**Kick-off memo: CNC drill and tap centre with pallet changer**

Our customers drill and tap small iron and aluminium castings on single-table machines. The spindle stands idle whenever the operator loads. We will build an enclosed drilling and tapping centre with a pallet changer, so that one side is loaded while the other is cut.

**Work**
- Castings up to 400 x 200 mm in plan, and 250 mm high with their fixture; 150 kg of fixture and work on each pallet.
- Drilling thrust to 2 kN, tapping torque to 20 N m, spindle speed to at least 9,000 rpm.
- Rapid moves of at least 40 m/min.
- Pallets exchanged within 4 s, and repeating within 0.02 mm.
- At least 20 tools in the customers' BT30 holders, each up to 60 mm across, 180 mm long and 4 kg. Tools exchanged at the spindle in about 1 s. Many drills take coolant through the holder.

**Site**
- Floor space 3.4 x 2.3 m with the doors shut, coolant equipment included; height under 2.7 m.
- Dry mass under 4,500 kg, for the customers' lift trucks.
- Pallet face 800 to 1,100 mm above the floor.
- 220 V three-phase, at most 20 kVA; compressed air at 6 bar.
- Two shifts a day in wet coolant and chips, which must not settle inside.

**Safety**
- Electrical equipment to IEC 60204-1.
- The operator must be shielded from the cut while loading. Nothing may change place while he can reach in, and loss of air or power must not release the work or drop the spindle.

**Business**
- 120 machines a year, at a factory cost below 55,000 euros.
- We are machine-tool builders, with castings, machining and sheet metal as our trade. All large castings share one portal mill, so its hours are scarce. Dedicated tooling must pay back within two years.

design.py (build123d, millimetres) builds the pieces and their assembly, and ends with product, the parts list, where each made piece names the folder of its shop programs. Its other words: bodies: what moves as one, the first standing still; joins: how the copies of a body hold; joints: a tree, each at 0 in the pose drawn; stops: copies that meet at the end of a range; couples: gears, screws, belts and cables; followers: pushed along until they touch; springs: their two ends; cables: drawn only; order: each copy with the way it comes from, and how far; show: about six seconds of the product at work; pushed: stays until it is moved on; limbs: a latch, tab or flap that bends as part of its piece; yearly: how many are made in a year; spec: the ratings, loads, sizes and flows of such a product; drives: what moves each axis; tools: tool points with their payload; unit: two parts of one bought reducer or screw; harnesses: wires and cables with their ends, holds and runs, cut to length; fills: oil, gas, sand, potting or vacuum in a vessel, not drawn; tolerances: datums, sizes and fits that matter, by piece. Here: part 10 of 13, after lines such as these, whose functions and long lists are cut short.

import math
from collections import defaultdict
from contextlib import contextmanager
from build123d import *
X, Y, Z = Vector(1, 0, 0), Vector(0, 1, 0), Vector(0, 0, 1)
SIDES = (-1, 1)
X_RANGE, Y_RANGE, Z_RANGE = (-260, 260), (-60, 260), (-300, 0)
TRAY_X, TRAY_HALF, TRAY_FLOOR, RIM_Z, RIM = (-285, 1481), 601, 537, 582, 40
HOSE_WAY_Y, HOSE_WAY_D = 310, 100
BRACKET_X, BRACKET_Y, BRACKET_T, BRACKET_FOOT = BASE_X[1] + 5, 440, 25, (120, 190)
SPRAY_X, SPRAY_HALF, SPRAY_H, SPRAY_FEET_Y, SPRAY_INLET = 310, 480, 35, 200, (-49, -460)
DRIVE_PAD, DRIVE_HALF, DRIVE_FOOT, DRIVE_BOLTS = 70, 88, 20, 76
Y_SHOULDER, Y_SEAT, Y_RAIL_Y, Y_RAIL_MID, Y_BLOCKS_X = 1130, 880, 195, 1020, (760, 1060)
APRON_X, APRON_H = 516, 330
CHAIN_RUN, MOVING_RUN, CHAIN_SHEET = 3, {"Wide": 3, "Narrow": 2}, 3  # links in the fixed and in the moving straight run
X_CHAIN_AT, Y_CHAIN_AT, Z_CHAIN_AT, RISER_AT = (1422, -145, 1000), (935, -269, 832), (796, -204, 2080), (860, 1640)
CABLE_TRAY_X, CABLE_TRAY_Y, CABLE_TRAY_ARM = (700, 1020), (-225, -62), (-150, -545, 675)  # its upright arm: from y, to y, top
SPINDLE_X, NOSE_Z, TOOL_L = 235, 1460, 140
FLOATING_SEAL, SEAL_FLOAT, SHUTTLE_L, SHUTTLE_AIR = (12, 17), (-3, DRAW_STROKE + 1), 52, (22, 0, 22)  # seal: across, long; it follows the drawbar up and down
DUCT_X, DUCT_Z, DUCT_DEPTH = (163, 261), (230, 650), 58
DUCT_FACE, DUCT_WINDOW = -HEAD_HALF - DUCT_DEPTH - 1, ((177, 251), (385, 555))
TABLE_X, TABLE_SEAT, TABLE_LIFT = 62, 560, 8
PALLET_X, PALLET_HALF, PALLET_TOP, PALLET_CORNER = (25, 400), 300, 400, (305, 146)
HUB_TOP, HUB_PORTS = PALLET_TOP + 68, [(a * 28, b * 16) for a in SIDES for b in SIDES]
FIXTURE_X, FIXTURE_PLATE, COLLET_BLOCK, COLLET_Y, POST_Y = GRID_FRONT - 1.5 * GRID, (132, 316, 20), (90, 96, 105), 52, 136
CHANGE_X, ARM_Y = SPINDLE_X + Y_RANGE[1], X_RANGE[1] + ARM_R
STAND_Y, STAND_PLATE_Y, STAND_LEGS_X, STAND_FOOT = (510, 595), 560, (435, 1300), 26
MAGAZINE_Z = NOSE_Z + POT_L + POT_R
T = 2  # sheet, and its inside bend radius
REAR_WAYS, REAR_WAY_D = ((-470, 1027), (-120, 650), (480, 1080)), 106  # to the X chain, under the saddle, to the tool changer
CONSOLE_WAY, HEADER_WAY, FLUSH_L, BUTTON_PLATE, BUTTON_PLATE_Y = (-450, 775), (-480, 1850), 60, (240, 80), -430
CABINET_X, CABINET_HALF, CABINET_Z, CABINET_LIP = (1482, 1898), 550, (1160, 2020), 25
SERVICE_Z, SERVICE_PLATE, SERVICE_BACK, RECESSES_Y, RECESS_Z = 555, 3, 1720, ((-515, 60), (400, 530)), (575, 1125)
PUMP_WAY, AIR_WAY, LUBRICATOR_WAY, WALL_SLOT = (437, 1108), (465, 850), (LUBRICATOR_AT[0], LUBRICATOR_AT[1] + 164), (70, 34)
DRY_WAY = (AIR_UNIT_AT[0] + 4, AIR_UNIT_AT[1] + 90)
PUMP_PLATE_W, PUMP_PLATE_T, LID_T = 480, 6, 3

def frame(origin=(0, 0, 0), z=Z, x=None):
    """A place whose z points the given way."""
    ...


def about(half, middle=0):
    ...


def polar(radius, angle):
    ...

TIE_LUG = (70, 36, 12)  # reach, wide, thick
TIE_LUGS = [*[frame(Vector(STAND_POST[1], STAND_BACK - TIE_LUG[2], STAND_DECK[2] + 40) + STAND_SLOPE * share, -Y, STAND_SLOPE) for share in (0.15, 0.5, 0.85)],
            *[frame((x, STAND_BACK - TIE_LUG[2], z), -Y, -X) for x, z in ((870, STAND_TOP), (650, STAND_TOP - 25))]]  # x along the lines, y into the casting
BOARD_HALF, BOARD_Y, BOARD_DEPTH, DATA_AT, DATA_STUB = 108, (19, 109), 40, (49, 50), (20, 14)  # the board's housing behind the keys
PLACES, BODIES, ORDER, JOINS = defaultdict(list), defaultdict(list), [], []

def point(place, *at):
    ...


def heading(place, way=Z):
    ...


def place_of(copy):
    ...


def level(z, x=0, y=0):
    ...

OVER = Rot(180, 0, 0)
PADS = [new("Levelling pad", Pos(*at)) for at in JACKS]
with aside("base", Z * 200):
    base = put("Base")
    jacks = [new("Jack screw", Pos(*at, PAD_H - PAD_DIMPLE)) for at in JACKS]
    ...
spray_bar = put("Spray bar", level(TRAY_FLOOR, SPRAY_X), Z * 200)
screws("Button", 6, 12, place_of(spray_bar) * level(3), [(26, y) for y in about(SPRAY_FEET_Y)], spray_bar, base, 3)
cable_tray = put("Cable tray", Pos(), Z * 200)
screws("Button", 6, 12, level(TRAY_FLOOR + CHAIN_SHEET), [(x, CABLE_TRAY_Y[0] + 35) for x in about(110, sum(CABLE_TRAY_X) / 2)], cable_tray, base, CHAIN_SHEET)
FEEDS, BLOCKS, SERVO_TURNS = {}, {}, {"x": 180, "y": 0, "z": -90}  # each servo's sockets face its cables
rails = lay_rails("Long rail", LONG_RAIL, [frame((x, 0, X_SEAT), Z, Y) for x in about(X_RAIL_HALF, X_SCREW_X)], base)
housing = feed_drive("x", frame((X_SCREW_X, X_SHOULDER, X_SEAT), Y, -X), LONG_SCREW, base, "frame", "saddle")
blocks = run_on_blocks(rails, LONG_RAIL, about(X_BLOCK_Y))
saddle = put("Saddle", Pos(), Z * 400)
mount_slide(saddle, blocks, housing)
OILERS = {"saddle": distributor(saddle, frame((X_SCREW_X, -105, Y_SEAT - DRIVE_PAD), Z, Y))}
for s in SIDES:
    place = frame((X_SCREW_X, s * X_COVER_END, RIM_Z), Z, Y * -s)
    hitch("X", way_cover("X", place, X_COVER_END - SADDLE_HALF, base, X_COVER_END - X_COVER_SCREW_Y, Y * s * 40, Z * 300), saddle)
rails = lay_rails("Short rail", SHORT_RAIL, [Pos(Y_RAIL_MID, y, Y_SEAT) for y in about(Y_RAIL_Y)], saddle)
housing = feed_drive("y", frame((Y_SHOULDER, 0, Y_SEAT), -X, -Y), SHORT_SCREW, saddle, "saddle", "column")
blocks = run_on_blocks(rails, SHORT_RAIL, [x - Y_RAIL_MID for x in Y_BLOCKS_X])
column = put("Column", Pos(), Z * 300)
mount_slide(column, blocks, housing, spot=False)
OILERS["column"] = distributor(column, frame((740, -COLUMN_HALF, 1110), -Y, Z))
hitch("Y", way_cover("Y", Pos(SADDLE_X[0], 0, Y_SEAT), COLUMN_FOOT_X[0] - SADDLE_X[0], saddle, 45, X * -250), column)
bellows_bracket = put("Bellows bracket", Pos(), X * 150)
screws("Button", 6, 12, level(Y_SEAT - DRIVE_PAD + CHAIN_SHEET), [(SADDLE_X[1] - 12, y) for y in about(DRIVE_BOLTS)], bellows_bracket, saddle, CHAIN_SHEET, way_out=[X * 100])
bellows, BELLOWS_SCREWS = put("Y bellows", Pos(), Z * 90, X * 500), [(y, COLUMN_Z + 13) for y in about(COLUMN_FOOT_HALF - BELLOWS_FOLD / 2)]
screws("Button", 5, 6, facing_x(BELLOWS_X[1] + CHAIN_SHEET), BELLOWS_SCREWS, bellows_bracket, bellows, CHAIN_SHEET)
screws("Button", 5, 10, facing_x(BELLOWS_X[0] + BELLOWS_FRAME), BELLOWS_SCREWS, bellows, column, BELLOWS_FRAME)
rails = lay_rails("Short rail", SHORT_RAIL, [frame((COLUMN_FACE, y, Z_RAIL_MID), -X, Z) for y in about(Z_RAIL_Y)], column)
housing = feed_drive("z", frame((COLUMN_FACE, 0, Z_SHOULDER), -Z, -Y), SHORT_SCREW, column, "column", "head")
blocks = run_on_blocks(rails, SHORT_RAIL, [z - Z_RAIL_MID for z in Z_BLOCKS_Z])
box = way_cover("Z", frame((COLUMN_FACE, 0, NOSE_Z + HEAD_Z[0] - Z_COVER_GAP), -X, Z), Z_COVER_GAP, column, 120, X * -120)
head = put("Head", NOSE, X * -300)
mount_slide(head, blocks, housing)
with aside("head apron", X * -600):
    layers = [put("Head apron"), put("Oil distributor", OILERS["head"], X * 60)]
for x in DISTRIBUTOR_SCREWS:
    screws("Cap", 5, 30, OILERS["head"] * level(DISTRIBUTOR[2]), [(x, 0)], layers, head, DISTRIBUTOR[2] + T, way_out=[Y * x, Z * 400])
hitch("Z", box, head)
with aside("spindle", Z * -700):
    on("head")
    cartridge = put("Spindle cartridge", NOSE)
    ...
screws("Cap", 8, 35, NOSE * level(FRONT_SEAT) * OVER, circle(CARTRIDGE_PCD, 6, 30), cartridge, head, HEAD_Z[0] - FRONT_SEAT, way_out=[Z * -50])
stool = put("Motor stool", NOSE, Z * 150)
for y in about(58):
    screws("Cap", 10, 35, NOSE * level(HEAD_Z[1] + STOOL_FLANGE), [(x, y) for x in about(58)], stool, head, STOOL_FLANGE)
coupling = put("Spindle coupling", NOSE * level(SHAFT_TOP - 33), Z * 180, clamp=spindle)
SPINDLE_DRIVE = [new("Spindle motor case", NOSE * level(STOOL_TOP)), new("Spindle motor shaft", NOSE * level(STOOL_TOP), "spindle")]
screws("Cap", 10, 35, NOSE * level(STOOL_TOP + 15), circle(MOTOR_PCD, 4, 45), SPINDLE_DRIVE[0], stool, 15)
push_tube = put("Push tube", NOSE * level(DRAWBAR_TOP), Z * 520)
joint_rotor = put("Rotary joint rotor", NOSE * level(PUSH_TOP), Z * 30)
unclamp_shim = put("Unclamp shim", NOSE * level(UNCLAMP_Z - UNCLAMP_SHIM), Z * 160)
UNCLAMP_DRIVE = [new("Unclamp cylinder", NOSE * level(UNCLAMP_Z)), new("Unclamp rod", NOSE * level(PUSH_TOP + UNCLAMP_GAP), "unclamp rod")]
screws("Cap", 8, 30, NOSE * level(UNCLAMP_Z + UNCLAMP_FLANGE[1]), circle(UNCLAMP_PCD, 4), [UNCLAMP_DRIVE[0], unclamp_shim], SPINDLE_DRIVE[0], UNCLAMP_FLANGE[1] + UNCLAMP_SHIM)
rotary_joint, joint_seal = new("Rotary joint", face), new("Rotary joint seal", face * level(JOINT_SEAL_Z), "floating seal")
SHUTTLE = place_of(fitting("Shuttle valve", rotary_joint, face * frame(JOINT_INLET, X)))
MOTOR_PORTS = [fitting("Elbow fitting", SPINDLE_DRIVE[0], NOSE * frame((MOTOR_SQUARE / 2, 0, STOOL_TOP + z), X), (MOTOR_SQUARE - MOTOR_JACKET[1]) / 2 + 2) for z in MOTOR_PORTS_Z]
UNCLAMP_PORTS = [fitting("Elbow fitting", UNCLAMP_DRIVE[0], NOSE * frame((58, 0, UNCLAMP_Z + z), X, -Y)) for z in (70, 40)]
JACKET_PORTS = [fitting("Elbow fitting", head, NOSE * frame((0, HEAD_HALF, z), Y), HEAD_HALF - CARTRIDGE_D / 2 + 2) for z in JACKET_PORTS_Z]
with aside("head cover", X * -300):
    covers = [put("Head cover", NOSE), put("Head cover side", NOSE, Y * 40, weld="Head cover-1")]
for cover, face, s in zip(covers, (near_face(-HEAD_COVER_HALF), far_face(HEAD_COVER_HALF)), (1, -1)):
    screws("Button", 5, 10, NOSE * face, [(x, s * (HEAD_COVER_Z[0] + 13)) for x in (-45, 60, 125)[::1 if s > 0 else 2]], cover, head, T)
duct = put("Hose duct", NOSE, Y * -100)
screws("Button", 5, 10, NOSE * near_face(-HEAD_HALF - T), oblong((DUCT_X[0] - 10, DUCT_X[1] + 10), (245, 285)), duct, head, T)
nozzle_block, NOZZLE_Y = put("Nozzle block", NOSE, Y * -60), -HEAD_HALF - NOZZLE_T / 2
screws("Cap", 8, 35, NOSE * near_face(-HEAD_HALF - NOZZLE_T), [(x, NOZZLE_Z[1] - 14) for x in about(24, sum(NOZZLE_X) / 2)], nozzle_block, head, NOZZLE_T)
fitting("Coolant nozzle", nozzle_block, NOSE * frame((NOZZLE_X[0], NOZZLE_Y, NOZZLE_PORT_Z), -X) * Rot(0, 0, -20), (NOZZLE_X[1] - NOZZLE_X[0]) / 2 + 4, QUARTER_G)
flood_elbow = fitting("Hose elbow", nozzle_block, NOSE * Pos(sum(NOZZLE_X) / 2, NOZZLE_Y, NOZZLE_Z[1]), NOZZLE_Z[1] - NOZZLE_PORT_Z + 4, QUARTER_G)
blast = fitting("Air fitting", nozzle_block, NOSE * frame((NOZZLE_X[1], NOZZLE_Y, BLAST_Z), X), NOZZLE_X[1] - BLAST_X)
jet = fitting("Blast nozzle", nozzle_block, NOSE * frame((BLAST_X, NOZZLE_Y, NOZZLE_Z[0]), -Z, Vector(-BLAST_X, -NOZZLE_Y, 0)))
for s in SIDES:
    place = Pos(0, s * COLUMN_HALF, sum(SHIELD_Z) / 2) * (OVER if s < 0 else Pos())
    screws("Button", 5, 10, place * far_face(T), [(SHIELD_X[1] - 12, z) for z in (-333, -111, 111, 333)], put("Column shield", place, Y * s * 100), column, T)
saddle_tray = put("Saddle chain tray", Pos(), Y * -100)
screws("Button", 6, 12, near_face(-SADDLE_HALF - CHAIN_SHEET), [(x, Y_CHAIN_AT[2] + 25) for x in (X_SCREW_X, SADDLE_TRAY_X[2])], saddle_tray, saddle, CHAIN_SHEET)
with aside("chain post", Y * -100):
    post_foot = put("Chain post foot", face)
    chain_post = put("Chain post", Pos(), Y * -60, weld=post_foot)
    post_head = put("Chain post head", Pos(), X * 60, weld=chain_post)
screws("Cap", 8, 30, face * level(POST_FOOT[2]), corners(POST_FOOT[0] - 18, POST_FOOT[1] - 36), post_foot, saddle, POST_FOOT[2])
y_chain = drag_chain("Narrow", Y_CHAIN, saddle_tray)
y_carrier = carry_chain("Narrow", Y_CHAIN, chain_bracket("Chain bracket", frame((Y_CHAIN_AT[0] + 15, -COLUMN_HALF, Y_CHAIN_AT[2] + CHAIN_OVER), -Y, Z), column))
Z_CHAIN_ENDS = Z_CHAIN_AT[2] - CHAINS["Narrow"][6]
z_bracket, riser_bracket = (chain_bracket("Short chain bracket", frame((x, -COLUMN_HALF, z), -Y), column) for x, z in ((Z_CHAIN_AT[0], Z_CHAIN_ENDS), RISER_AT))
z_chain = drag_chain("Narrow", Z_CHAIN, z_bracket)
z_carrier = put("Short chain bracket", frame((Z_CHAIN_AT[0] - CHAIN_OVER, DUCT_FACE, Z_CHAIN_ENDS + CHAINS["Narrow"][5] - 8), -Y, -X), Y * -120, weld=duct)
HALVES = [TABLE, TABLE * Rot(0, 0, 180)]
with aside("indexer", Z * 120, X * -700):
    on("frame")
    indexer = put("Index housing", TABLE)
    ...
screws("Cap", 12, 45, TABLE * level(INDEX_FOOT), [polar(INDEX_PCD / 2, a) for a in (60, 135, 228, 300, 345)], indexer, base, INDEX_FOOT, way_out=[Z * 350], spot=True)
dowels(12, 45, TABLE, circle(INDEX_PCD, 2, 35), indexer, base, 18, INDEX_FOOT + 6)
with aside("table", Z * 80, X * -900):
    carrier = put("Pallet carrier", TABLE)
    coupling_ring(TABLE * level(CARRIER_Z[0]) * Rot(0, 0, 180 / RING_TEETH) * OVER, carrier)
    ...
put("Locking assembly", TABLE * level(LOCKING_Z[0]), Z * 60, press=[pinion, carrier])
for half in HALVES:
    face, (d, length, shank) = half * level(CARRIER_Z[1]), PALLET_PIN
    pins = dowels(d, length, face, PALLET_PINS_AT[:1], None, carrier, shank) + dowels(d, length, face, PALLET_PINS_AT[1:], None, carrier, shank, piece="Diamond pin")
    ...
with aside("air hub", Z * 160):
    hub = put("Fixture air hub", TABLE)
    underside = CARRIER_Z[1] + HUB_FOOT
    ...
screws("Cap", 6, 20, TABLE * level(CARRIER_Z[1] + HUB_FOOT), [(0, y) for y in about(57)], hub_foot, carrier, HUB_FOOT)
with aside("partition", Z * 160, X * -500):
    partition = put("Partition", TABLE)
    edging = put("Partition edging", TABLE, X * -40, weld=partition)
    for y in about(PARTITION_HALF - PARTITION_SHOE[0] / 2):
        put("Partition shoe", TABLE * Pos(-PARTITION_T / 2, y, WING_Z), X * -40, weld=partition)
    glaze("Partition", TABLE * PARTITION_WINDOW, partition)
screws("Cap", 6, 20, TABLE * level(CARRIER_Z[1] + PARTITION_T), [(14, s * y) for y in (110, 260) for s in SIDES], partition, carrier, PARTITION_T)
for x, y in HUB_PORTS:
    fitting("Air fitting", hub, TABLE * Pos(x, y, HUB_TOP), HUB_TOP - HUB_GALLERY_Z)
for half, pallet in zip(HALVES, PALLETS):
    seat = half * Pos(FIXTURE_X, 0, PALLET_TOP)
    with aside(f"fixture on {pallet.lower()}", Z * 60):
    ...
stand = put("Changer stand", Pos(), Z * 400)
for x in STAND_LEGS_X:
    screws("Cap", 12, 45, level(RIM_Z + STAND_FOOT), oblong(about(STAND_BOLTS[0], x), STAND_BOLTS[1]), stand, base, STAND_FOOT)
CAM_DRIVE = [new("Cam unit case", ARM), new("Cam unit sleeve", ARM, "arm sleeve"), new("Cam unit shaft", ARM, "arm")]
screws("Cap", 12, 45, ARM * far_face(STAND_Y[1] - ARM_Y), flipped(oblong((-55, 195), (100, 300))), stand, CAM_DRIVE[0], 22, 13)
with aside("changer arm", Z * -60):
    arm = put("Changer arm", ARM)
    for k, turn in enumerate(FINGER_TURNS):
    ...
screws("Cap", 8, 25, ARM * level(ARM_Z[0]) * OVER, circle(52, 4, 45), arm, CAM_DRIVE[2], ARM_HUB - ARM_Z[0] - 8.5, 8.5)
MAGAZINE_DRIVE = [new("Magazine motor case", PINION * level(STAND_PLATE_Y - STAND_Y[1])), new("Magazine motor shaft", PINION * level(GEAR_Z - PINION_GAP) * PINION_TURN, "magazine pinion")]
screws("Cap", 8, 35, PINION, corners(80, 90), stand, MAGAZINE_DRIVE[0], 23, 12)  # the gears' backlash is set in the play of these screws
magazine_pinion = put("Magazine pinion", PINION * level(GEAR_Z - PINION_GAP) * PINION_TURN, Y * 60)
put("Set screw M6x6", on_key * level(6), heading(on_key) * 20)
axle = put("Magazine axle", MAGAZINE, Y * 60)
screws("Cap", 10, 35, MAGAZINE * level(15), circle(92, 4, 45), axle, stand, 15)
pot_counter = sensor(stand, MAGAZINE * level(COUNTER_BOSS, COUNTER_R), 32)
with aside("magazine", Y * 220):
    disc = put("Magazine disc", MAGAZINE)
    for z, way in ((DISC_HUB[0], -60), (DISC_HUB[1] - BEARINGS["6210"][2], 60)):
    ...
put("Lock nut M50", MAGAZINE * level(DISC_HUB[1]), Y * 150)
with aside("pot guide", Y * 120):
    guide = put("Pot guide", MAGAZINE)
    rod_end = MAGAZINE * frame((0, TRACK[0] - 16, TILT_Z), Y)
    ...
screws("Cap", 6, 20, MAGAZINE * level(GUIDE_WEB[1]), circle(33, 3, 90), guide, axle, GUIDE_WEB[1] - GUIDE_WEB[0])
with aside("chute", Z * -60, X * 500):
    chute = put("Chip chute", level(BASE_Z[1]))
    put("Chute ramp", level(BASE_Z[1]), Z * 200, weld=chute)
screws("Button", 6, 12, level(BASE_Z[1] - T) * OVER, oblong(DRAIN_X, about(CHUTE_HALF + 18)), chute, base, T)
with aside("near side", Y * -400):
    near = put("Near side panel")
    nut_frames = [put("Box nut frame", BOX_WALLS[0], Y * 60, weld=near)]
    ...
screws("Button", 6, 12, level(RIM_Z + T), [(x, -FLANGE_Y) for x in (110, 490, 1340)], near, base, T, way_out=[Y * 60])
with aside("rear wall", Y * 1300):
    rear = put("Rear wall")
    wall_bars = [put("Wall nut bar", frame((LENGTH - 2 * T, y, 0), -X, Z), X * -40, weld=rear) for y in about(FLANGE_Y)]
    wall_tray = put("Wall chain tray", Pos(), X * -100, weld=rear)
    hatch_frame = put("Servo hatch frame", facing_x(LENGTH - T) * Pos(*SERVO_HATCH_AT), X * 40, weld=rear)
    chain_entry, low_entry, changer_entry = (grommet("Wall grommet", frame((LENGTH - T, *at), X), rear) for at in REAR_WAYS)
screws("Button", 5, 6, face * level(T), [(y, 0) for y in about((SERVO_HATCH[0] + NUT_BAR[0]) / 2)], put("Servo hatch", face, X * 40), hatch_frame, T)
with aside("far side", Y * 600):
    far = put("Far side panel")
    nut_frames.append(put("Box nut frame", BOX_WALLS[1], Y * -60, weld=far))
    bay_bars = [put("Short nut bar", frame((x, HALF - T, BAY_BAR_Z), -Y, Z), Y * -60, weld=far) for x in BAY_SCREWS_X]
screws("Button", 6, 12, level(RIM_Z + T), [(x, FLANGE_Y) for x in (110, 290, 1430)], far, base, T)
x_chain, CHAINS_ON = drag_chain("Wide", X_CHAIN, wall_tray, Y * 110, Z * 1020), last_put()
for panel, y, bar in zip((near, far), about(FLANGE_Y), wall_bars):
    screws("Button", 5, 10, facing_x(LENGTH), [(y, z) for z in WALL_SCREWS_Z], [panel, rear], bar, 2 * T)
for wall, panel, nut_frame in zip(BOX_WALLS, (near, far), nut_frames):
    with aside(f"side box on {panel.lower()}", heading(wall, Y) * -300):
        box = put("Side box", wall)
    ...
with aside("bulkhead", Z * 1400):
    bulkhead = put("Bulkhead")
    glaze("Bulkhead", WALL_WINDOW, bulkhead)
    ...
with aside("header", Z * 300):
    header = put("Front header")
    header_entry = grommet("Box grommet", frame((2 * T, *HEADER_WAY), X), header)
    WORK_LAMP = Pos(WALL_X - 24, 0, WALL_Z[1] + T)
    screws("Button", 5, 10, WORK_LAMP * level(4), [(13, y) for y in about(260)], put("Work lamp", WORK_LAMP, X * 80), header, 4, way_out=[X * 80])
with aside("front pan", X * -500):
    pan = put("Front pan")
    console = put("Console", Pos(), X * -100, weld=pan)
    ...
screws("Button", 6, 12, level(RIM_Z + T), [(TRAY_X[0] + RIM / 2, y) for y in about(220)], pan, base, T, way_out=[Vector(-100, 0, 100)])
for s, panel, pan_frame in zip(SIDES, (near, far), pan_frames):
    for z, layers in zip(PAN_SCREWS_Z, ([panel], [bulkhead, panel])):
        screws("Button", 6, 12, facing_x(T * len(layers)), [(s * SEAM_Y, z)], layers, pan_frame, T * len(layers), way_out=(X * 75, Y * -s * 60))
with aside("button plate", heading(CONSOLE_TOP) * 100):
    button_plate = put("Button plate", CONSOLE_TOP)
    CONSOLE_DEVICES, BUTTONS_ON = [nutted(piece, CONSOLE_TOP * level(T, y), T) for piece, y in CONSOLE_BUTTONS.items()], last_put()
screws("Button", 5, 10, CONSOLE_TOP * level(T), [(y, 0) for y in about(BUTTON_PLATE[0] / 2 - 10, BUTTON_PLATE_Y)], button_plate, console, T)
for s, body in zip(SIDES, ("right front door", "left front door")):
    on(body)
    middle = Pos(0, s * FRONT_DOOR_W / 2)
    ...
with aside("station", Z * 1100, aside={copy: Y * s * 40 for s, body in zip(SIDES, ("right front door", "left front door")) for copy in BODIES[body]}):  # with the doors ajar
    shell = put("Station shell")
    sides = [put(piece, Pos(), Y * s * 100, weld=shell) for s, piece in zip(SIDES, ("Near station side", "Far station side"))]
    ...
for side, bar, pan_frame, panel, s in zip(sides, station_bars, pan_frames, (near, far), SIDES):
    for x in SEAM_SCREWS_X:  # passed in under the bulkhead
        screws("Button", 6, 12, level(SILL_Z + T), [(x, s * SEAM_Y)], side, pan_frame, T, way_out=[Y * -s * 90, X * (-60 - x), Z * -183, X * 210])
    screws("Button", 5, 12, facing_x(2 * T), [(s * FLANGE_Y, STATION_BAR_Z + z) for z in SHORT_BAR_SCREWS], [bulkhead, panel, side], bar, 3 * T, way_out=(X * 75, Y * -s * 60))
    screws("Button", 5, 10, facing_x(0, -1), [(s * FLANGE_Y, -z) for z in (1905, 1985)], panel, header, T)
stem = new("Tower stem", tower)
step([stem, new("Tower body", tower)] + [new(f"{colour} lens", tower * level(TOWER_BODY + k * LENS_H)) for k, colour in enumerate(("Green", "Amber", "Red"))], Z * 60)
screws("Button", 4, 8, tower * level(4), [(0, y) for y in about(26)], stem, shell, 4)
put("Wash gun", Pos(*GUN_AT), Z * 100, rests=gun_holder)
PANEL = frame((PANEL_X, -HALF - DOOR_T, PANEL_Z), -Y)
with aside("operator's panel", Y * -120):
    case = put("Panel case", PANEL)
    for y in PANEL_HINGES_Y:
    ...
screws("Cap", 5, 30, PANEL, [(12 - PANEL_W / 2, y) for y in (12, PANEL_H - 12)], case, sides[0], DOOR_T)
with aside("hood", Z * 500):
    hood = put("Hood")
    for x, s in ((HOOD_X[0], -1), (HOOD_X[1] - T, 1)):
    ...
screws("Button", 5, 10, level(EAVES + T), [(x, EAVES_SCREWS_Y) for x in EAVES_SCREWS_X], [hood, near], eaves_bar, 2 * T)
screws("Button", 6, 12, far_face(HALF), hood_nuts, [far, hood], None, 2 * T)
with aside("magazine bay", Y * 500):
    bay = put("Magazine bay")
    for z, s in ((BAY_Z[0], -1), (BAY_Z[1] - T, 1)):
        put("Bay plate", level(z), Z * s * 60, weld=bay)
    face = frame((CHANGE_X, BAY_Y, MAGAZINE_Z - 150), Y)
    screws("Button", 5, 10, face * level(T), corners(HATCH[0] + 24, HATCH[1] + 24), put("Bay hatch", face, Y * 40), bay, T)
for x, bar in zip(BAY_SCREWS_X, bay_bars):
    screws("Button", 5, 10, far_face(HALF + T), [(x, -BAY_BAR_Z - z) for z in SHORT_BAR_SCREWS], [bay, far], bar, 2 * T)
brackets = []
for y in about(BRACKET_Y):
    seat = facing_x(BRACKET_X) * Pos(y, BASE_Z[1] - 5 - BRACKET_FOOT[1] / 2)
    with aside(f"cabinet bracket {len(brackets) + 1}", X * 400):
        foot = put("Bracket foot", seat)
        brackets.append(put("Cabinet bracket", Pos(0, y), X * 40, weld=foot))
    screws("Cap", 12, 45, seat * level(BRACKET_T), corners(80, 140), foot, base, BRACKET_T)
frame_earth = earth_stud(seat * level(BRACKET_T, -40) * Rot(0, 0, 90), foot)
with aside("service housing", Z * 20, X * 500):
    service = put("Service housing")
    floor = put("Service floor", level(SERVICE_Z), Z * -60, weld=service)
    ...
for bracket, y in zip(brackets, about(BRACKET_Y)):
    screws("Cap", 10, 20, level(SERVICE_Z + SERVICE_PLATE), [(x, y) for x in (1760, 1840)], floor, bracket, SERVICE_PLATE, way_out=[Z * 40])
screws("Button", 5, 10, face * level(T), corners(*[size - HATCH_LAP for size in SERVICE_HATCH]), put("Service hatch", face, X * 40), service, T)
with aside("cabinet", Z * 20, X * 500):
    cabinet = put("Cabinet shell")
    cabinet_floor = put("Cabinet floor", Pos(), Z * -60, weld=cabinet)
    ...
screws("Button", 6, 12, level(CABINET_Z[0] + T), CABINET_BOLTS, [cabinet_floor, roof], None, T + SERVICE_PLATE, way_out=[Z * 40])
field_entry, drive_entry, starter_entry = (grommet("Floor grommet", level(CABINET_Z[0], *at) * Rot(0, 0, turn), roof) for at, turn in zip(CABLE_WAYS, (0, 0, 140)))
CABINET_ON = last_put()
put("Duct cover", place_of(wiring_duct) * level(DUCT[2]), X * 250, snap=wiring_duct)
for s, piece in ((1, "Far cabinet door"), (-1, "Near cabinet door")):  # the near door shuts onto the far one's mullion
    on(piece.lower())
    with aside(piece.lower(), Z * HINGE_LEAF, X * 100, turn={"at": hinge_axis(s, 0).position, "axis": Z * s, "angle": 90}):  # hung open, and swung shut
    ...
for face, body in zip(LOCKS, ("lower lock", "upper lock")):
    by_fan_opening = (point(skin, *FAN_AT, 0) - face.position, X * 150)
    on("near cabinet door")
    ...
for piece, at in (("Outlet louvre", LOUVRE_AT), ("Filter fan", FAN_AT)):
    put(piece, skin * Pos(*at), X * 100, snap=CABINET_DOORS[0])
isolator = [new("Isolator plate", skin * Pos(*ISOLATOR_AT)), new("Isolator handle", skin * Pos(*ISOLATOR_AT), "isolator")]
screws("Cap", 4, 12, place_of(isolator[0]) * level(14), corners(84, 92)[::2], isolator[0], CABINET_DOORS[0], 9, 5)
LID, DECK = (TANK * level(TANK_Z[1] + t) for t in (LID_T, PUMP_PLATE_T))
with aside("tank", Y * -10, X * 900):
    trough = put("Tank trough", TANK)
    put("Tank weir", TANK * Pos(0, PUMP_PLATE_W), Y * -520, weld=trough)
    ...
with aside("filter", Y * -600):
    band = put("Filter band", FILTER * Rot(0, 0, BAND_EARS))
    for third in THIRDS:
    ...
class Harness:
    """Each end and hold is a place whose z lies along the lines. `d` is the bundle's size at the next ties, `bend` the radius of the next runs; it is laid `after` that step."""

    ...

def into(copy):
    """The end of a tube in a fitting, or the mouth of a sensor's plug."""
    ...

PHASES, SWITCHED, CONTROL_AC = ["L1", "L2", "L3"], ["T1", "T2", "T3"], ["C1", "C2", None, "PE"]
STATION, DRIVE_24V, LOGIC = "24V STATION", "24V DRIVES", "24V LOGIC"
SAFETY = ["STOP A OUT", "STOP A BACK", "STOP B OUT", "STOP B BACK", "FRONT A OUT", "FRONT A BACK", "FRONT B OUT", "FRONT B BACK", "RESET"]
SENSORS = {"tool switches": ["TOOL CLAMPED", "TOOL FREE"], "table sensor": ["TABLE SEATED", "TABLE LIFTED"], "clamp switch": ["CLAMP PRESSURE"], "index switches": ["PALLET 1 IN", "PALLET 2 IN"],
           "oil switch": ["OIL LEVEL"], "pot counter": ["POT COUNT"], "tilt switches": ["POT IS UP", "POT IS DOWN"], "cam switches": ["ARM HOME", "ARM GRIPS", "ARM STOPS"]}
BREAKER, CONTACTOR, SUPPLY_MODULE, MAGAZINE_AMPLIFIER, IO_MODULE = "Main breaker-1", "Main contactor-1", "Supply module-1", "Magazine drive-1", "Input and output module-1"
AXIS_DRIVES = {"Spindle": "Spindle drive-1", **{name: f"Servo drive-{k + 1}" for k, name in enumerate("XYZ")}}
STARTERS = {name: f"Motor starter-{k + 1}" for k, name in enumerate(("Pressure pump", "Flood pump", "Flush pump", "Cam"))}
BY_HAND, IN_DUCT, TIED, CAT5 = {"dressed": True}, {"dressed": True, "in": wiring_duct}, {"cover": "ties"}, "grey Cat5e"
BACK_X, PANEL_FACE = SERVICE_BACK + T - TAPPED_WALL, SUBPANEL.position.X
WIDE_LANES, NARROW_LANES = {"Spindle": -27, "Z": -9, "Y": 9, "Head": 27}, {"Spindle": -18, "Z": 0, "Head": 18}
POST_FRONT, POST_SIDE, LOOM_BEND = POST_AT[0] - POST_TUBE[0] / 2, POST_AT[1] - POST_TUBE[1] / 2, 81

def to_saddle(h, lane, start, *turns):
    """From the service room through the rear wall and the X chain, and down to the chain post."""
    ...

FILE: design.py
def up_column(h, lane, start):
    """Along the saddle's tray, through the Y chain, and up to the column's riser."""
    fixed, moving = h.chain(y_chain, NARROW_LANES[lane], saddle_tray, y_carrier, 3 - Y_RANGE[0])
    on_tray = h.tie(saddle_tray, (1190, Y_CHAIN_AT[1] + NARROW_LANES[lane], Y_CHAIN_AT[2]), Z, -X)
    h.run(start, h.at(on_tray, x=h.at(start).X), on_tray, fixed, bend=LOOM_BEND, **TIED)
    corner = point(h.places[moving], 0, 0, LOOM_BEND + 16)
    on_riser = h.tie(riser_bracket, (RISER_AT[0], Z_CHAIN_AT[1] + NARROW_LANES[lane], RISER_AT[1] - 18), -X, Z)
    return h.run(moving, corner, corner + Z * 120, on_riser, bend=LOOM_BEND, **TIED)


def to_head(h, lane, start):
    fixed, moving = h.chain(z_chain, NARROW_LANES[lane], z_bracket, z_carrier)
    h.run(start, point(h.places[start], 0, 0, 70), point(h.places[fixed], 0, 0, -70), fixed, bend=LOOM_BEND, **TIED)
    return moving


def from_drive(h, name, copy, bore, *cable):
    sources, plugs = h.motor(name, copy, AXIS_DRIVES[name], *cable)
    entry = h.entry(drive_entry, bore)
    for source in sources:
        h.run(source, entry)
    return entry, plugs


def wire_axes():
    h = Harness("X servo", CHAINS_ON, 15.3, 52)
    entry, plugs = from_drive(h, "X", FEEDS["x"]["motor"][0], 6, "4x1.5 screened orange servo cable", 8.5, 9)
    arm_ties = [h.tie(cable_tray, (CABLE_TRAY_X[1], y, z), -X, along) for y, z, along in ((-205, 605, Vector(0, -1, 0.2).normalized()), (-520, 650, -Y))]
    last = h.run(entry, h.tie(back, (BACK_X, 15, 850), -X, -Z), (1700, -10, 720), (1610, -108, 690), h.entry(low_entry, 2), (1230, -112, 556), (1008, -112, 556), *arm_ties)
    for plug in plugs:
        h.run(last, plug, bend=50)
    h.fit("@x drive", *plugs, *arm_ties)
    h.finish_in_cabinet()

    h = Harness("Y servo", CHAINS_ON, 15.3, 52)
    entry, plugs = from_drive(h, "Y", FEEDS["y"]["motor"][0], 2, "4x1.5 screened orange robot cable", 8.5, 9)
    last = h.run(to_saddle(h, "Y", entry, (1590, -120, 1060), (1590, -440, 960)), (1358, -308, 925), (1424, -312, 830), h.tie(bellows_bracket, (1424, -220, Y_SEAT - DRIVE_PAD + CHAIN_SHEET), Z, Y))
    for plug in plugs:
        h.run(last, plug, bend=47)
    h.fit(bellows_bracket, *plugs, last)

    h = Harness("Z servo", CHAINS_ON, 18.3, 68)
    entry, plugs = from_drive(h, "Z", FEEDS["z"]["motor"][0], 4, "4x2.5 + 2x0.5 screened orange robot cable", 11.5, 16, 1)
    behind = h.tie(z_bracket, (Z_CHAIN_AT[0] + CHAIN_SHEET, Z_CHAIN_AT[1], Z_CHAIN_ENDS - 18), X, Z, 0)
    x, z = h.at(behind).X, h.at(plugs[0]).Z
    last = h.run(up_column(h, "Z", to_saddle(h, "Z", entry, (1620, -110, 1075), (1612, -220, 1045), (1622, -470, 945))), behind, h.fork((x, -110, z), Y))
    for plug in plugs:
        h.run(last, plug, bend=64)

    h = Harness("Spindle", CHAINS_ON, 20.7, LOOM_BEND)
    entry, plugs = from_drive(h, "Spindle", SPINDLE_DRIVE[0], 0, "4x6 screened orange robot cable", 13.9, 20)
    moving = to_head(h, "Spindle", up_column(h, "Spindle", to_saddle(h, "Spindle", entry, (1632, -120, 1010), (1655, -500, 920))))
    last = h.run(moving, h.fork((428, -105, 1935), Vector(-0.22, 1, 0)))
    h.run(last, plugs[0], bend=78)
    h.run(last, plugs[1], bend=45)


def wire_head():
    """Unclamp, taper blow, nose purge, chip blast and the drawbar's switches; the dry island's supply shares their way across the service room."""
    h = Harness("Head", CHAINS_ON, 16, 34)
    far_tie, *ties = (h.tie(back, (BACK_X, y, z), -X, -Y) for y, z in ((340, 1098), (150, 1098), (-45, 1000), (-190, 1000)))
    h.d = 19.8
    near_tie = h.tie(back, (BACK_X, -392, REAR_WAYS[0][1] - 14), -X, -Y)
    dry = {name: h.valve(f"{name} valve", 1, valve) for name, valve in (("purge", 0), ("taper", 1), ("blast", 5))}
    for k, end in enumerate(dry.values()):
        h.run(end, h.at(end, x=1668 - 9 * (k == 1)), (1672, 395, 1075 + 6 * k), far_tie, bend=30)
    supply = h.push_in("dry island", ISLAND_INLETS[1]), h.push_in("service unit", dry_outlet)
    h.run(supply[0], (1755, AIR_WAY[0] + 10, 905), (1760, *AIR_WAY), (1660, *AIR_WAY), (1645, 430, 1085), far_tie, bend=29)
    h.run(far_tie, *ties, near_tie, **TIED)
    h.run(ties[-1], (1668, -275, 965), (1668, *DRY_WAY), (1792, *DRY_WAY), supply[1], bend=29)
    h.tube(8, *supply)
    oiled = [h.valve(f"unclamp valve {side}", 0, 4, s) for s, side in zip(SIDES, "AB")]
    for k, end in enumerate(oiled):
        h.run(end, (1685 - 30 * k, -320, 1075), near_tie, bend=29)
    switches = h.sensor("tool switches", UNCLAMP_DRIVE[0])
    h.run(switches[0], h.entry(field_entry, 1), (1632, -190, 1105), (1640, -310, 1060), near_tie, bend=22)

    h.d = 18.6
    moving = to_head(h, "Head", up_column(h, "Head", to_saddle(h, "Head", near_tie)))
    h.d, x = 16.2, h.at(moving).X
    top = h.run(moving, (x, -170, 1990), (490, -55, 1985), *[h.tie("Head apron-1", (APRON_X, -45, z), -X, Z) for z in (2060, 2205)], **TIED)
    for end, fitting_copy, side in zip(oiled, UNCLAMP_PORTS, "AB"):
        plug = h.push_in(f"unclamp {side}", fitting_copy)
        h.run(top, (400, -62, h.at(plug).Z), plug, bend=29)
        h.tube(8, end, plug)
    h.run(top, (420, 60, 2360), h.push_in("taper", "Shuttle valve-1", SHUTTLE * frame(SHUTTLE_AIR, X)), bend=24)
    h.run(top, (440, 90, 2290), switches[1], bend=24)
    h.d = 12
    mouth = h.run(moving, (x - 8, -165, 1985), (445, -112, 1900), h.tie(duct, (SPINDLE_X + DUCT_X[0] + 30, DUCT_FACE + T, NOSE_Z + DUCT_Z[0] + 25), Y, -Z))
    h.run(mouth, (385, -120, 1605), (325, -120, 1575), (245, -115, 1645), (185, -112, 1585), (172, -108, 1490), h.push_in("purge", purge), bend=28, cover="grey conduit 10")
    h.run(mouth, (440, -112, 1560), h.push_in("blast", blast), bend=60, cover="grey braid")
    for name, d in zip(dry, (4, 6, 8)):
        h.tube(d, dry[name], name)

# ---- To the table
def wire_table():
    """Under the saddle at the chip trough's edge, and along the spray bar, in a steel braid against hot chips."""
    h = Harness("Table", CHAINS_ON, 24.3, 42)
    gather, entry = h.tie(back, (BACK_X, -250, 825), -X, -Z), h.entry(field_entry, 3)
    sensors = [h.sensor("table sensor", table_sensor, into(table_sensor) * OVER), h.sensor("clamp switch", clamp_switch, into(clamp_switch) * OVER), h.sensor("index switches", INDEX_DRIVE[0])]
    for source, _ in sensors:
        h.run(source, entry, bend=22)
    h.run(entry, (1655, -212, 990), gather)
    tubes = {"lift": (8, 0, -1, h.push_in("lift", lift_tee)), "clamp": (8, 0, 1, h.push_in("clamp", clamp_check, CLAMP_INLET * OVER)),
             **{f"index {k + 1}": (8, 1, s, h.push_in(f"index {k + 1}", copy)) for k, (s, copy) in enumerate(zip(SIDES, INDEX_PORTS))},
             **{f"pallet {k + 1}": (6, 2 + k, s, h.push_in(f"pallet {k + 1}", copy)) for k, (s, copy) in enumerate(zip(SIDES, RISERS))}}
    for name, (d, valve, side, end) in tubes.items():
        source = h.valve(f"{name} valve", 0, valve, side)
        (_, y, z), out = h.at(source), BACK_X - 46 - 9 * min(valve, 2)
        h.run(source, (out, y, z), (out, y, 925), gather, bend=32)
        h.tube(d, source, end)
    low = h.run(gather, (1690, -215, 660), (1590, -90, 636), h.entry(low_entry, 3), **TIED)
    h.d = 25.8
    front = h.run(low, (1210, -84, 562), *[h.tie(cable_tray, (x, -82, TRAY_FLOOR + CHAIN_SHEET), Z, -X) for x in about(-130, sum(CABLE_TRAY_X) / 2)], cover="grey braid")
    h.d, bar_top = 23.6, TRAY_FLOOR + SPRAY_H + 13
    ties = [h.tie(spray_bar, (SPRAY_X, y, bar_top), Z, Y, 0) for y in (20, 270)]
    h.run(front, (560, -82, 560), (SPRAY_X + 10, -75, 602), *ties, cover="grey braid")
    h.run(ties[0], (370, 95, 625), (440, 60, 660), "table sensor", bend=25, cover="spiral")
    h.run(ties[1], (250, 335, 680), (120, 365, 760), "clamp switch", bend=30, cover="spiral")
    h.run(ties[1], (250, 405, 615), "index switches", bend=30, cover="spiral")
    h.run(ties[1], (240, 320, 660), (100, 270, 720), "lift", bend=30)
    h.run(ties[1], (270, 315, 680), (190, 200, 770), "clamp", bend=30)
    h.run(ties[1], (230, 325, 590), (120, 290, 568), "index 1", bend=29)
    h.run(ties[1], (250, 450, 590), (120, 525, 569), "index 2", bend=29)
    h.d = 12.6
    under = h.run(front, (560, -100, 552), (SPRAY_X, -105, 551), h.tie(spray_bar, (SPRAY_X, -55, bar_top - 26), -Z, Y, 0), bend=28, cover="sleeve")
    for k, s in enumerate(SIDES):  # the two turn half a turn with the table, in the pinion shaft; their fittings swivel
        h.run(under, (SPRAY_X, 3.5 * s, 547), (TABLE_X, 3.5 * s, 543), (TABLE_X, 3.5 * s, 760), f"pallet {k + 1}", bend=24)
        h.fit(RISERS[1], f"pallet {k + 1}")
    h.finish_in_cabinet()

    h = Harness("Clamp pilot", "@indexer", bend=29)
    ends = h.push_in("tee", lift_tee, place_of(lift_tee) * frame((22, 0, 15), X)), h.push_in("check valve", clamp_check, CLAMP_PILOT * OVER)
    h.run(ends[0], (140, 195, 708), (178, 208, 753), (140, 212, 798), ends[1])
    h.tube(8, *ends)
    for k, (half, s) in enumerate((half, s) for half in HALVES for s in SIDES):
        h = Harness(f"Collet {k + 1}", CHAINS_ON, bend=29)
        top = half * Pos(28, s * 16, HUB_TOP)
        copy = next(f"Air fitting-{n + 1}" for n, place in enumerate(PLACES["Air fitting"]) if (place.position - top.position).length < 1)
        ends = h.push_in("hub", copy), h.push_in("collet", f"Collet block-{k + 1}", half * frame((FIXTURE_X - COLLET_BLOCK[0] / 2, s * COLLET_Y, PALLET_TOP + 60), -X))
        h.run(ends[0], point(half, 125, s * 105, HUB_TOP + 5), ends[1])
        h.tube(8, *ends, "black")


# ---- To the tool changer
def up_stand(h, start, lane):
    """Along the stand's lugs; gives the last two ties."""
    ties = [h.tie(stand, point(lug, 0, -lane, 0), -Y, heading(lug, X), TIE_LUG[2]) for lug in TIE_LUGS]
    h.run(start, (1180, 550 - lane / 2, 1150 + lane / 4), *ties[:3], point(h.places[ties[2]], 0, 0, 138 + 0.9 * lane), *ties[3:], **TIED)
    return ties[-2:]


def wire_changer():
    h = Harness("Changer motors", "@rear wall", 16.6, 52)
    (cam_source,), (cam,) = h.motor("Cam", CAM_DRIVE[0], STARTERS["Cam"], "4x1 black PUR cable", 7.5, 2.6)
    sources, plugs = h.motor("Magazine", MAGAZINE_DRIVE[0], MAGAZINE_AMPLIFIER, "4x0.75 + 2x0.5 screened orange servo cable", 8.5, 2.8, 0.3)
    entry = h.entry(starter_entry, 4)
    h.run(cam_source, entry, bend=47)
    h.run(sources[0], entry, bend=47)
    h.run(sources[1], (1850, 460, h.at(sources[1]).Z), (1850, 445, 1215), entry, bend=38)
    on_post, on_plate = up_stand(h, h.run(entry, (1620, 475, 1100), h.entry(changer_entry, 1)), 50)
    h.run(on_post, (720, 510, 2135), cam, bend=30)
    for plug in plugs:
        h.run(on_plate, (h.at(plug).X + 110, 520, 2160), plug, bend=47)
    h.finish_in_cabinet()

    h = Harness("Changer signals", "@rear wall", 13.5, 34)
    entry = h.entry(field_entry, 5)
    nets = [LOGIC, "0V", *SENSORS["cam switches"]]
    cam = h.row("row cam switches", nets[::-1]), h.plug("cam switches", CAM_DRIVE[0], "switches", nets)
    h.cable("8x0.25 grey PUR cable", 6, *cam)
    counter, tilt = h.sensor("pot counter", pot_counter, into(pot_counter) * OVER), h.sensor("tilt switches", TILT_DRIVE[0])
    island = h.coils("dry island", ISLANDS[1], "12x0.14 grey PUR cable", 6.2)
    for source, _ in (cam, counter, tilt, island):
        h.run(source, entry, bend=22)
    last = h.run(entry, (1706, -178, 1112), *[h.tie(back, (BACK_X, y, 1128), -X, Y) for y in (-80, 75, 230)], bend=27, **TIED)
    h.run(last, (1635, 350, 1050), island[1], bend=24)
    way = h.run(last, (1620, 340, 1030), (1570, 510, 1030), h.entry(changer_entry, 3))
    valves = [h.valve(f"tilt valve {side}", 1, 2, s) for s, side in zip(SIDES, "AB")]
    for valve in valves:
        h.run(valve, way)
    h.d = 17.6
    on_post, on_plate = up_stand(h, way, 22)
    h.run(on_post, (790, 530, 2090), (760, 528, 2000), counter[1], bend=22)
    down = h.run(on_plate, (590, 545, 2080), h.tie(stand, (578, STAND_PLATE_Y, 1985), -Y, -Z, STAND_Y[1] - STAND_PLATE_Y))
    h.run(down, (555, 500, 1915), cam[1], bend=24)
    out = h.run(down, (560, 505, 1880), (CHANGE_X, 500, MAGAZINE_Z), (CHANGE_X, 845, MAGAZINE_Z), h.fork((CHANGE_X + 10, 888, MAGAZINE_Z - 38), -Z), bend=33)
    for valve, copy, side in zip(valves, TILT_PORTS, "AB"):
        h.run(out, h.push_in(f"tilt {side}", copy), bend=28)
        h.tube(8, valve, f"tilt {side}")
    h.run(out, (CHANGE_X, 915, 1780), tilt[1], bend=20)
    h.ends[tilt[1]]["fitted_in_place"] = True  # behind the axle's bore
    h.fit(pot_counter, counter[1])
    h.finish_in_cabinet()

# ---- Service room and tank
def wire_services():
    h = Harness("Services", CABINET_ON, 13.2, 26)
    entry = h.entry(field_entry, 6)
    island, coolant = h.coils("oiled island", ISLANDS[0], "12x0.14 grey PUR cable", 6.2), h.coils("coolant valve", "Coolant valve-1", "4x0.34 grey PUR cable", 5.2)
    oil, pump = h.sensor("oil switch", lubricator), (h.row("row lubricator", CONTROL_AC, near=1), h.plug("lubricator", lubricator, "power", CONTROL_AC))
    h.cable("3x0.75 black PUR cable", 5.7, *pump, 0.15)
    for source, _ in (island, coolant, oil, pump):
        h.run(source, entry, bend=22)
    h.run(entry, (1640, -205, 1075), island[1], bend=23)
    last = h.run(entry, h.tie(back, (BACK_X, -156, 1050), -X, -Z))
    for _, plug in (oil, pump):
        h.run(last, (1640, h.at(plug).Y, 968), plug, bend=22)
    h.run(last, (1625, -180, 980), (1600, -185, 680), coolant[1])

    h = Harness("Oiled air", CABINET_ON, bend=35)
    h.run(h.push_in("service unit", air_outlet), h.push_in("island", ISLAND_INLETS[0]))
    h.tube(8, "service unit", "island")

    h = Harness("Pumps", "Flush pipe-1", 22.9, 46)  # the loop hangs on the housing by a tie that opens: it is the length that lets the tank roll out
    pumps = [h.motor(name, copy, STARTERS[name], "4x1.5 black rubber cable", 11, amps)
             for name, copy, amps in (("Pressure pump", "Pressure pump-1", 4.6), ("Flood pump", "Coolant pump-1", 1.4), ("Flush pump", "Coolant pump-2", 1.4))]
    (sources, plugs), entry = zip(*[(source, plug) for (source,), (plug,) in pumps]), h.entry(starter_entry, 0)
    for source in sources:
        h.run(source, entry, bend=40)
    last = h.run(entry, (1652, 395, PUMP_WAY[1] - 8), (1725, PUMP_WAY[0] - 10, PUMP_WAY[1] - 3), h.tie(dividers[1], (1830, RECESSES_Y[1][0], 1100), Y, X))
    loop = [(1936 - 3 * k, 230 + y, 965 + z) for k, (y, z) in enumerate(polar(156, -45 * k) for k in range(6))]
    last = h.run(last, (1905, 413, 1099), (1962, 410, 1070), *loop, h.tie(service, (CABINET_X[1], 230, 1113), X, Y), bend=130)
    h.fit("@tank", *sources, *h.holds)
    lid_z, deck_z = (place.position.Z for place in (LID, DECK))
    last = h.run(last, (1935, 330, 1115), (1975, 420, 1085), (1912, 535, 990), (1908, 618, 900), (1880, 660, 700), (1880, 660, lid_z + 14), h.tie(lid, (1770, 645, lid_z), Z, -X), bend=70)
    last = h.run(last, *[h.tie(lid, (1590, y, lid_z), Z, -Y) for y in (450, 230, 10, -200)], bend=80, **TIED)
    for d, plug in zip((22.9, 22, 11), plugs):
        h.d, (x, y, z) = d, h.at(plug)
        last = h.run(last, h.tie(pump_plate, (x - 130, -410, deck_z), Z, X, PUMP_PLATE_T))
        h.run(last, (x, -430, z - 60), plug)


# ---- Operator's panel, console and loading station
STOP_LINKS = [[f"STOP {channel} {link}" for link in ("OUT", "DESK", "CONSOLE", "BACK")] for channel in "AB"]  # the desk's board links its sockets in this order
FRONT_LINKS = [[f"FRONT {channel} {link}" for link in ("OUT", "MIDDLE", "BACK")] for channel in "AB"]
BUTTON_24V = "24V BUTTONS"  # the desk's board limits this, and each output to a lamp or a lock, to 1 A
DESK_COPY, CNC_COPY, DESK_ON = "Operator desk-1", "CNC unit-1", "Data socket-1"


def contacts(links, k):
    return [net for channel in links for net in channel[k:k + 2]]


def device(h, name, copy, nets):
    """The screw terminals at the back of a 22 mm device."""
    return h.terminals(name, copy, place_of(copy) * frame((0, 0, -35 if copy.startswith(("Rotary", "Handwheel")) else -40), -Z), nets, 4.5, 2 + (len(nets) > 4), "screw")


def wire_desk():
    (stop,), (start, power_on), (hold, power_off), overrides, keys, (handwheel,) = ON_DESK.values()
    looms = {"left": (-66, [(stop, contacts(STOP_LINKS, 0)), (overrides[0], [BUTTON_24V, *[f"RAPID BIT {k}" for k in range(3)]]), (overrides[1], [BUTTON_24V, *[f"FEED BIT {k}" for k in range(4)]])]),
             "right": (46, [(start, [BUTTON_24V, "CYCLE START"]), (hold, [BUTTON_24V, "FEED HOLD"]), (handwheel, ["5V", "0V", "PULSE A", "PULSE B"]),
                            (keys[0], [BUTTON_24V, "EDIT KEY"]), (keys[1], [BUTTON_24V, "SETTING KEY"])]),
             "buttons": (-66, [(power_on, [BUTTON_24V, "RESET"]), (power_off, [BUTTON_24V, "POWER OFF"])])}
    for name, (x, devices) in looms.items():
        h = Harness(f"Desk {name}", DESK_ON, bend=7)
        plug = h.plug("board", DESK_COPY, name, list(dict.fromkeys(net for _, nets in devices for net in nets)))
        ends = [device(h, copy, copy, nets) for copy, nets in devices]
        way = math.copysign(1, h.at(plug).Z - h.at(ends[0]).Z)
        levels = [round((PANEL.inverse() * h.places[end]).position.Y + 26 * way) for end in (ends[1], *ends[1:])]
        forks = {y: h.fork(point(PANEL, x, y, -48), Z * way) for y in dict.fromkeys(levels)}
        for end, y in zip(ends, levels):
            h.run(end, forks[y], **BY_HAND)
        h.run(*forks.values(), plug, cover="ties", **BY_HAND)
        h.wire(0.25, "dark blue", 0.1)

    h = Harness("Desk bus", DESK_ON, bend=29)
    h.run(h.plug("desk", DESK_COPY, "control"), h.plug("control", CNC_COPY, "desk"))
    h.cable(CAT5, 6, "desk", "control")
    h = Harness("CNC supply", DESK_ON, bend=12)
    h.run(*[h.plug(name, copy, "supply", [STATION, "0V", "PE"]) for name, copy in (("desk", DESK_COPY), ("control", CNC_COPY))], cover="ties", **BY_HAND)
    h.wire(1, "dark blue", 1.7)
    h = Harness("Data lead", DESK_ON, bend=22)
    lead = h.end("socket", "Data socket-1", "lead", PANEL * frame((DATA_AT[0], DATA_AT[1] + DATA_STUB[0] / 2, -8), Y))
    h.run(lead, *[point(PANEL, *at) for at in ((45, 105, -12), (44, 150, -14), (110, 190, -14), (110, 270, -12))], h.plug("desk", DESK_COPY, "data"))
    h.cable("USB cable", 4.5, "socket", "desk")


def wire_trunk():
    """24 V, safety circuits and bus, through the base and up the pan to the control; the console's buttons join it there."""
    h = Harness("Trunk", stem, 18, 42)
    nets = [STATION, "0V", "PE", *SAFETY]
    supply = h.row("row", nets, near=5), h.plug("desk", DESK_COPY, "trunk", nets)
    bus = h.plug("module", IO_MODULE, "bus_in", fitted_in_place=True), h.plug("control", CNC_COPY, "bus", fitted_in_place=True)
    h.cable("3x1.5 + 9x0.5 black PUR cable", 10.5, *supply, 4.7, (0.5, 0.1))
    h.cable("black Cat5e", 6, *bus)
    entry, box = h.entry(field_entry, 4), h.entry(trunk_entry)
    h.run(supply[0], entry, bend=38)
    h.run(bus[0], (1745, -204, 1400), entry, bend=30)
    last = h.run(entry, (1682, -200, 1040), (1672, -60, 900), h.tie(back, (BACK_X, 70, 720), -X, Vector(0, 1, -1).normalized()), h.entry(floor_entry, 4), bend=60)
    last = h.run(last, (1660, 330, 470), h.tie(brackets[1], (1440, BRACKET_Y - BRACKET_T / 2, 440), -Y, -X, BRACKET_T), (1260, 315, 372), (55, HOSE_WAY_Y, 369), (55, -500, 358),
                 (23, -565, 352), (-141, -560, 322), (-285, -560, 360), (-395, -560, 460), (-500, -560, 590), h.entry(pan_entry, 0, 1), bend=55, cover="sleeve")  # it hangs in a loop outside
    h.run(last, (-200, -545, 860), box, bend=80, cover="sleeve")
    h.run(box, point(PANEL, -28, 150, -45), supply[1], bend=38)
    h.run(box, point(PANEL, -28, 150, -60), point(PANEL, -28, 440, -56), bus[1], bend=30)

    devices = dict(zip(CONSOLE_DEVICES, (contacts(STOP_LINKS, 1), [BUTTON_24V, "PALLET READY"], [BUTTON_24V, "PALLET HOLD"])))
    nets = list(dict.fromkeys(net for nets in devices.values() for net in nets))
    plug, entry = h.plug("console", DESK_COPY, "console", nets), h.entry(console_entry, 0, 1)
    strip = h.end("strip", None, "strip", h.places[entry] * level(-18), nets)
    h.run(box, point(PANEL, -20, 150, -52), point(PANEL, -10, 225, -52), point(PANEL, 28, 275, -45), plug, bend=28)
    h.run(strip, entry)
    h.run(entry, (-330, -500, 790), (-175, -535, 860), box, bend=60, cover="conduit 10")
    for copy, own in devices.items():  # their slack lets the button plate come off
        end = device(h, copy, copy, own)
        h.run(end, (-595, h.at(end).Y, 745), (-605, CONSOLE_WAY[0], 770), strip, bend=12)
    h.cable("8x0.5 grey PUR cable", 7.6, plug, strip)
    h.wire(0.5, "dark blue", 0.1, strip, *devices)
    h.fit(BUTTONS_ON, *devices)
    h.finish_in_cabinet()


BEAM_TIE_HOLE, LEAD_BELOW = (5, 15.5), 18  # drilled through the bottoms of two slots: across, from the beam's middle; a lone lead lies so far below its middle
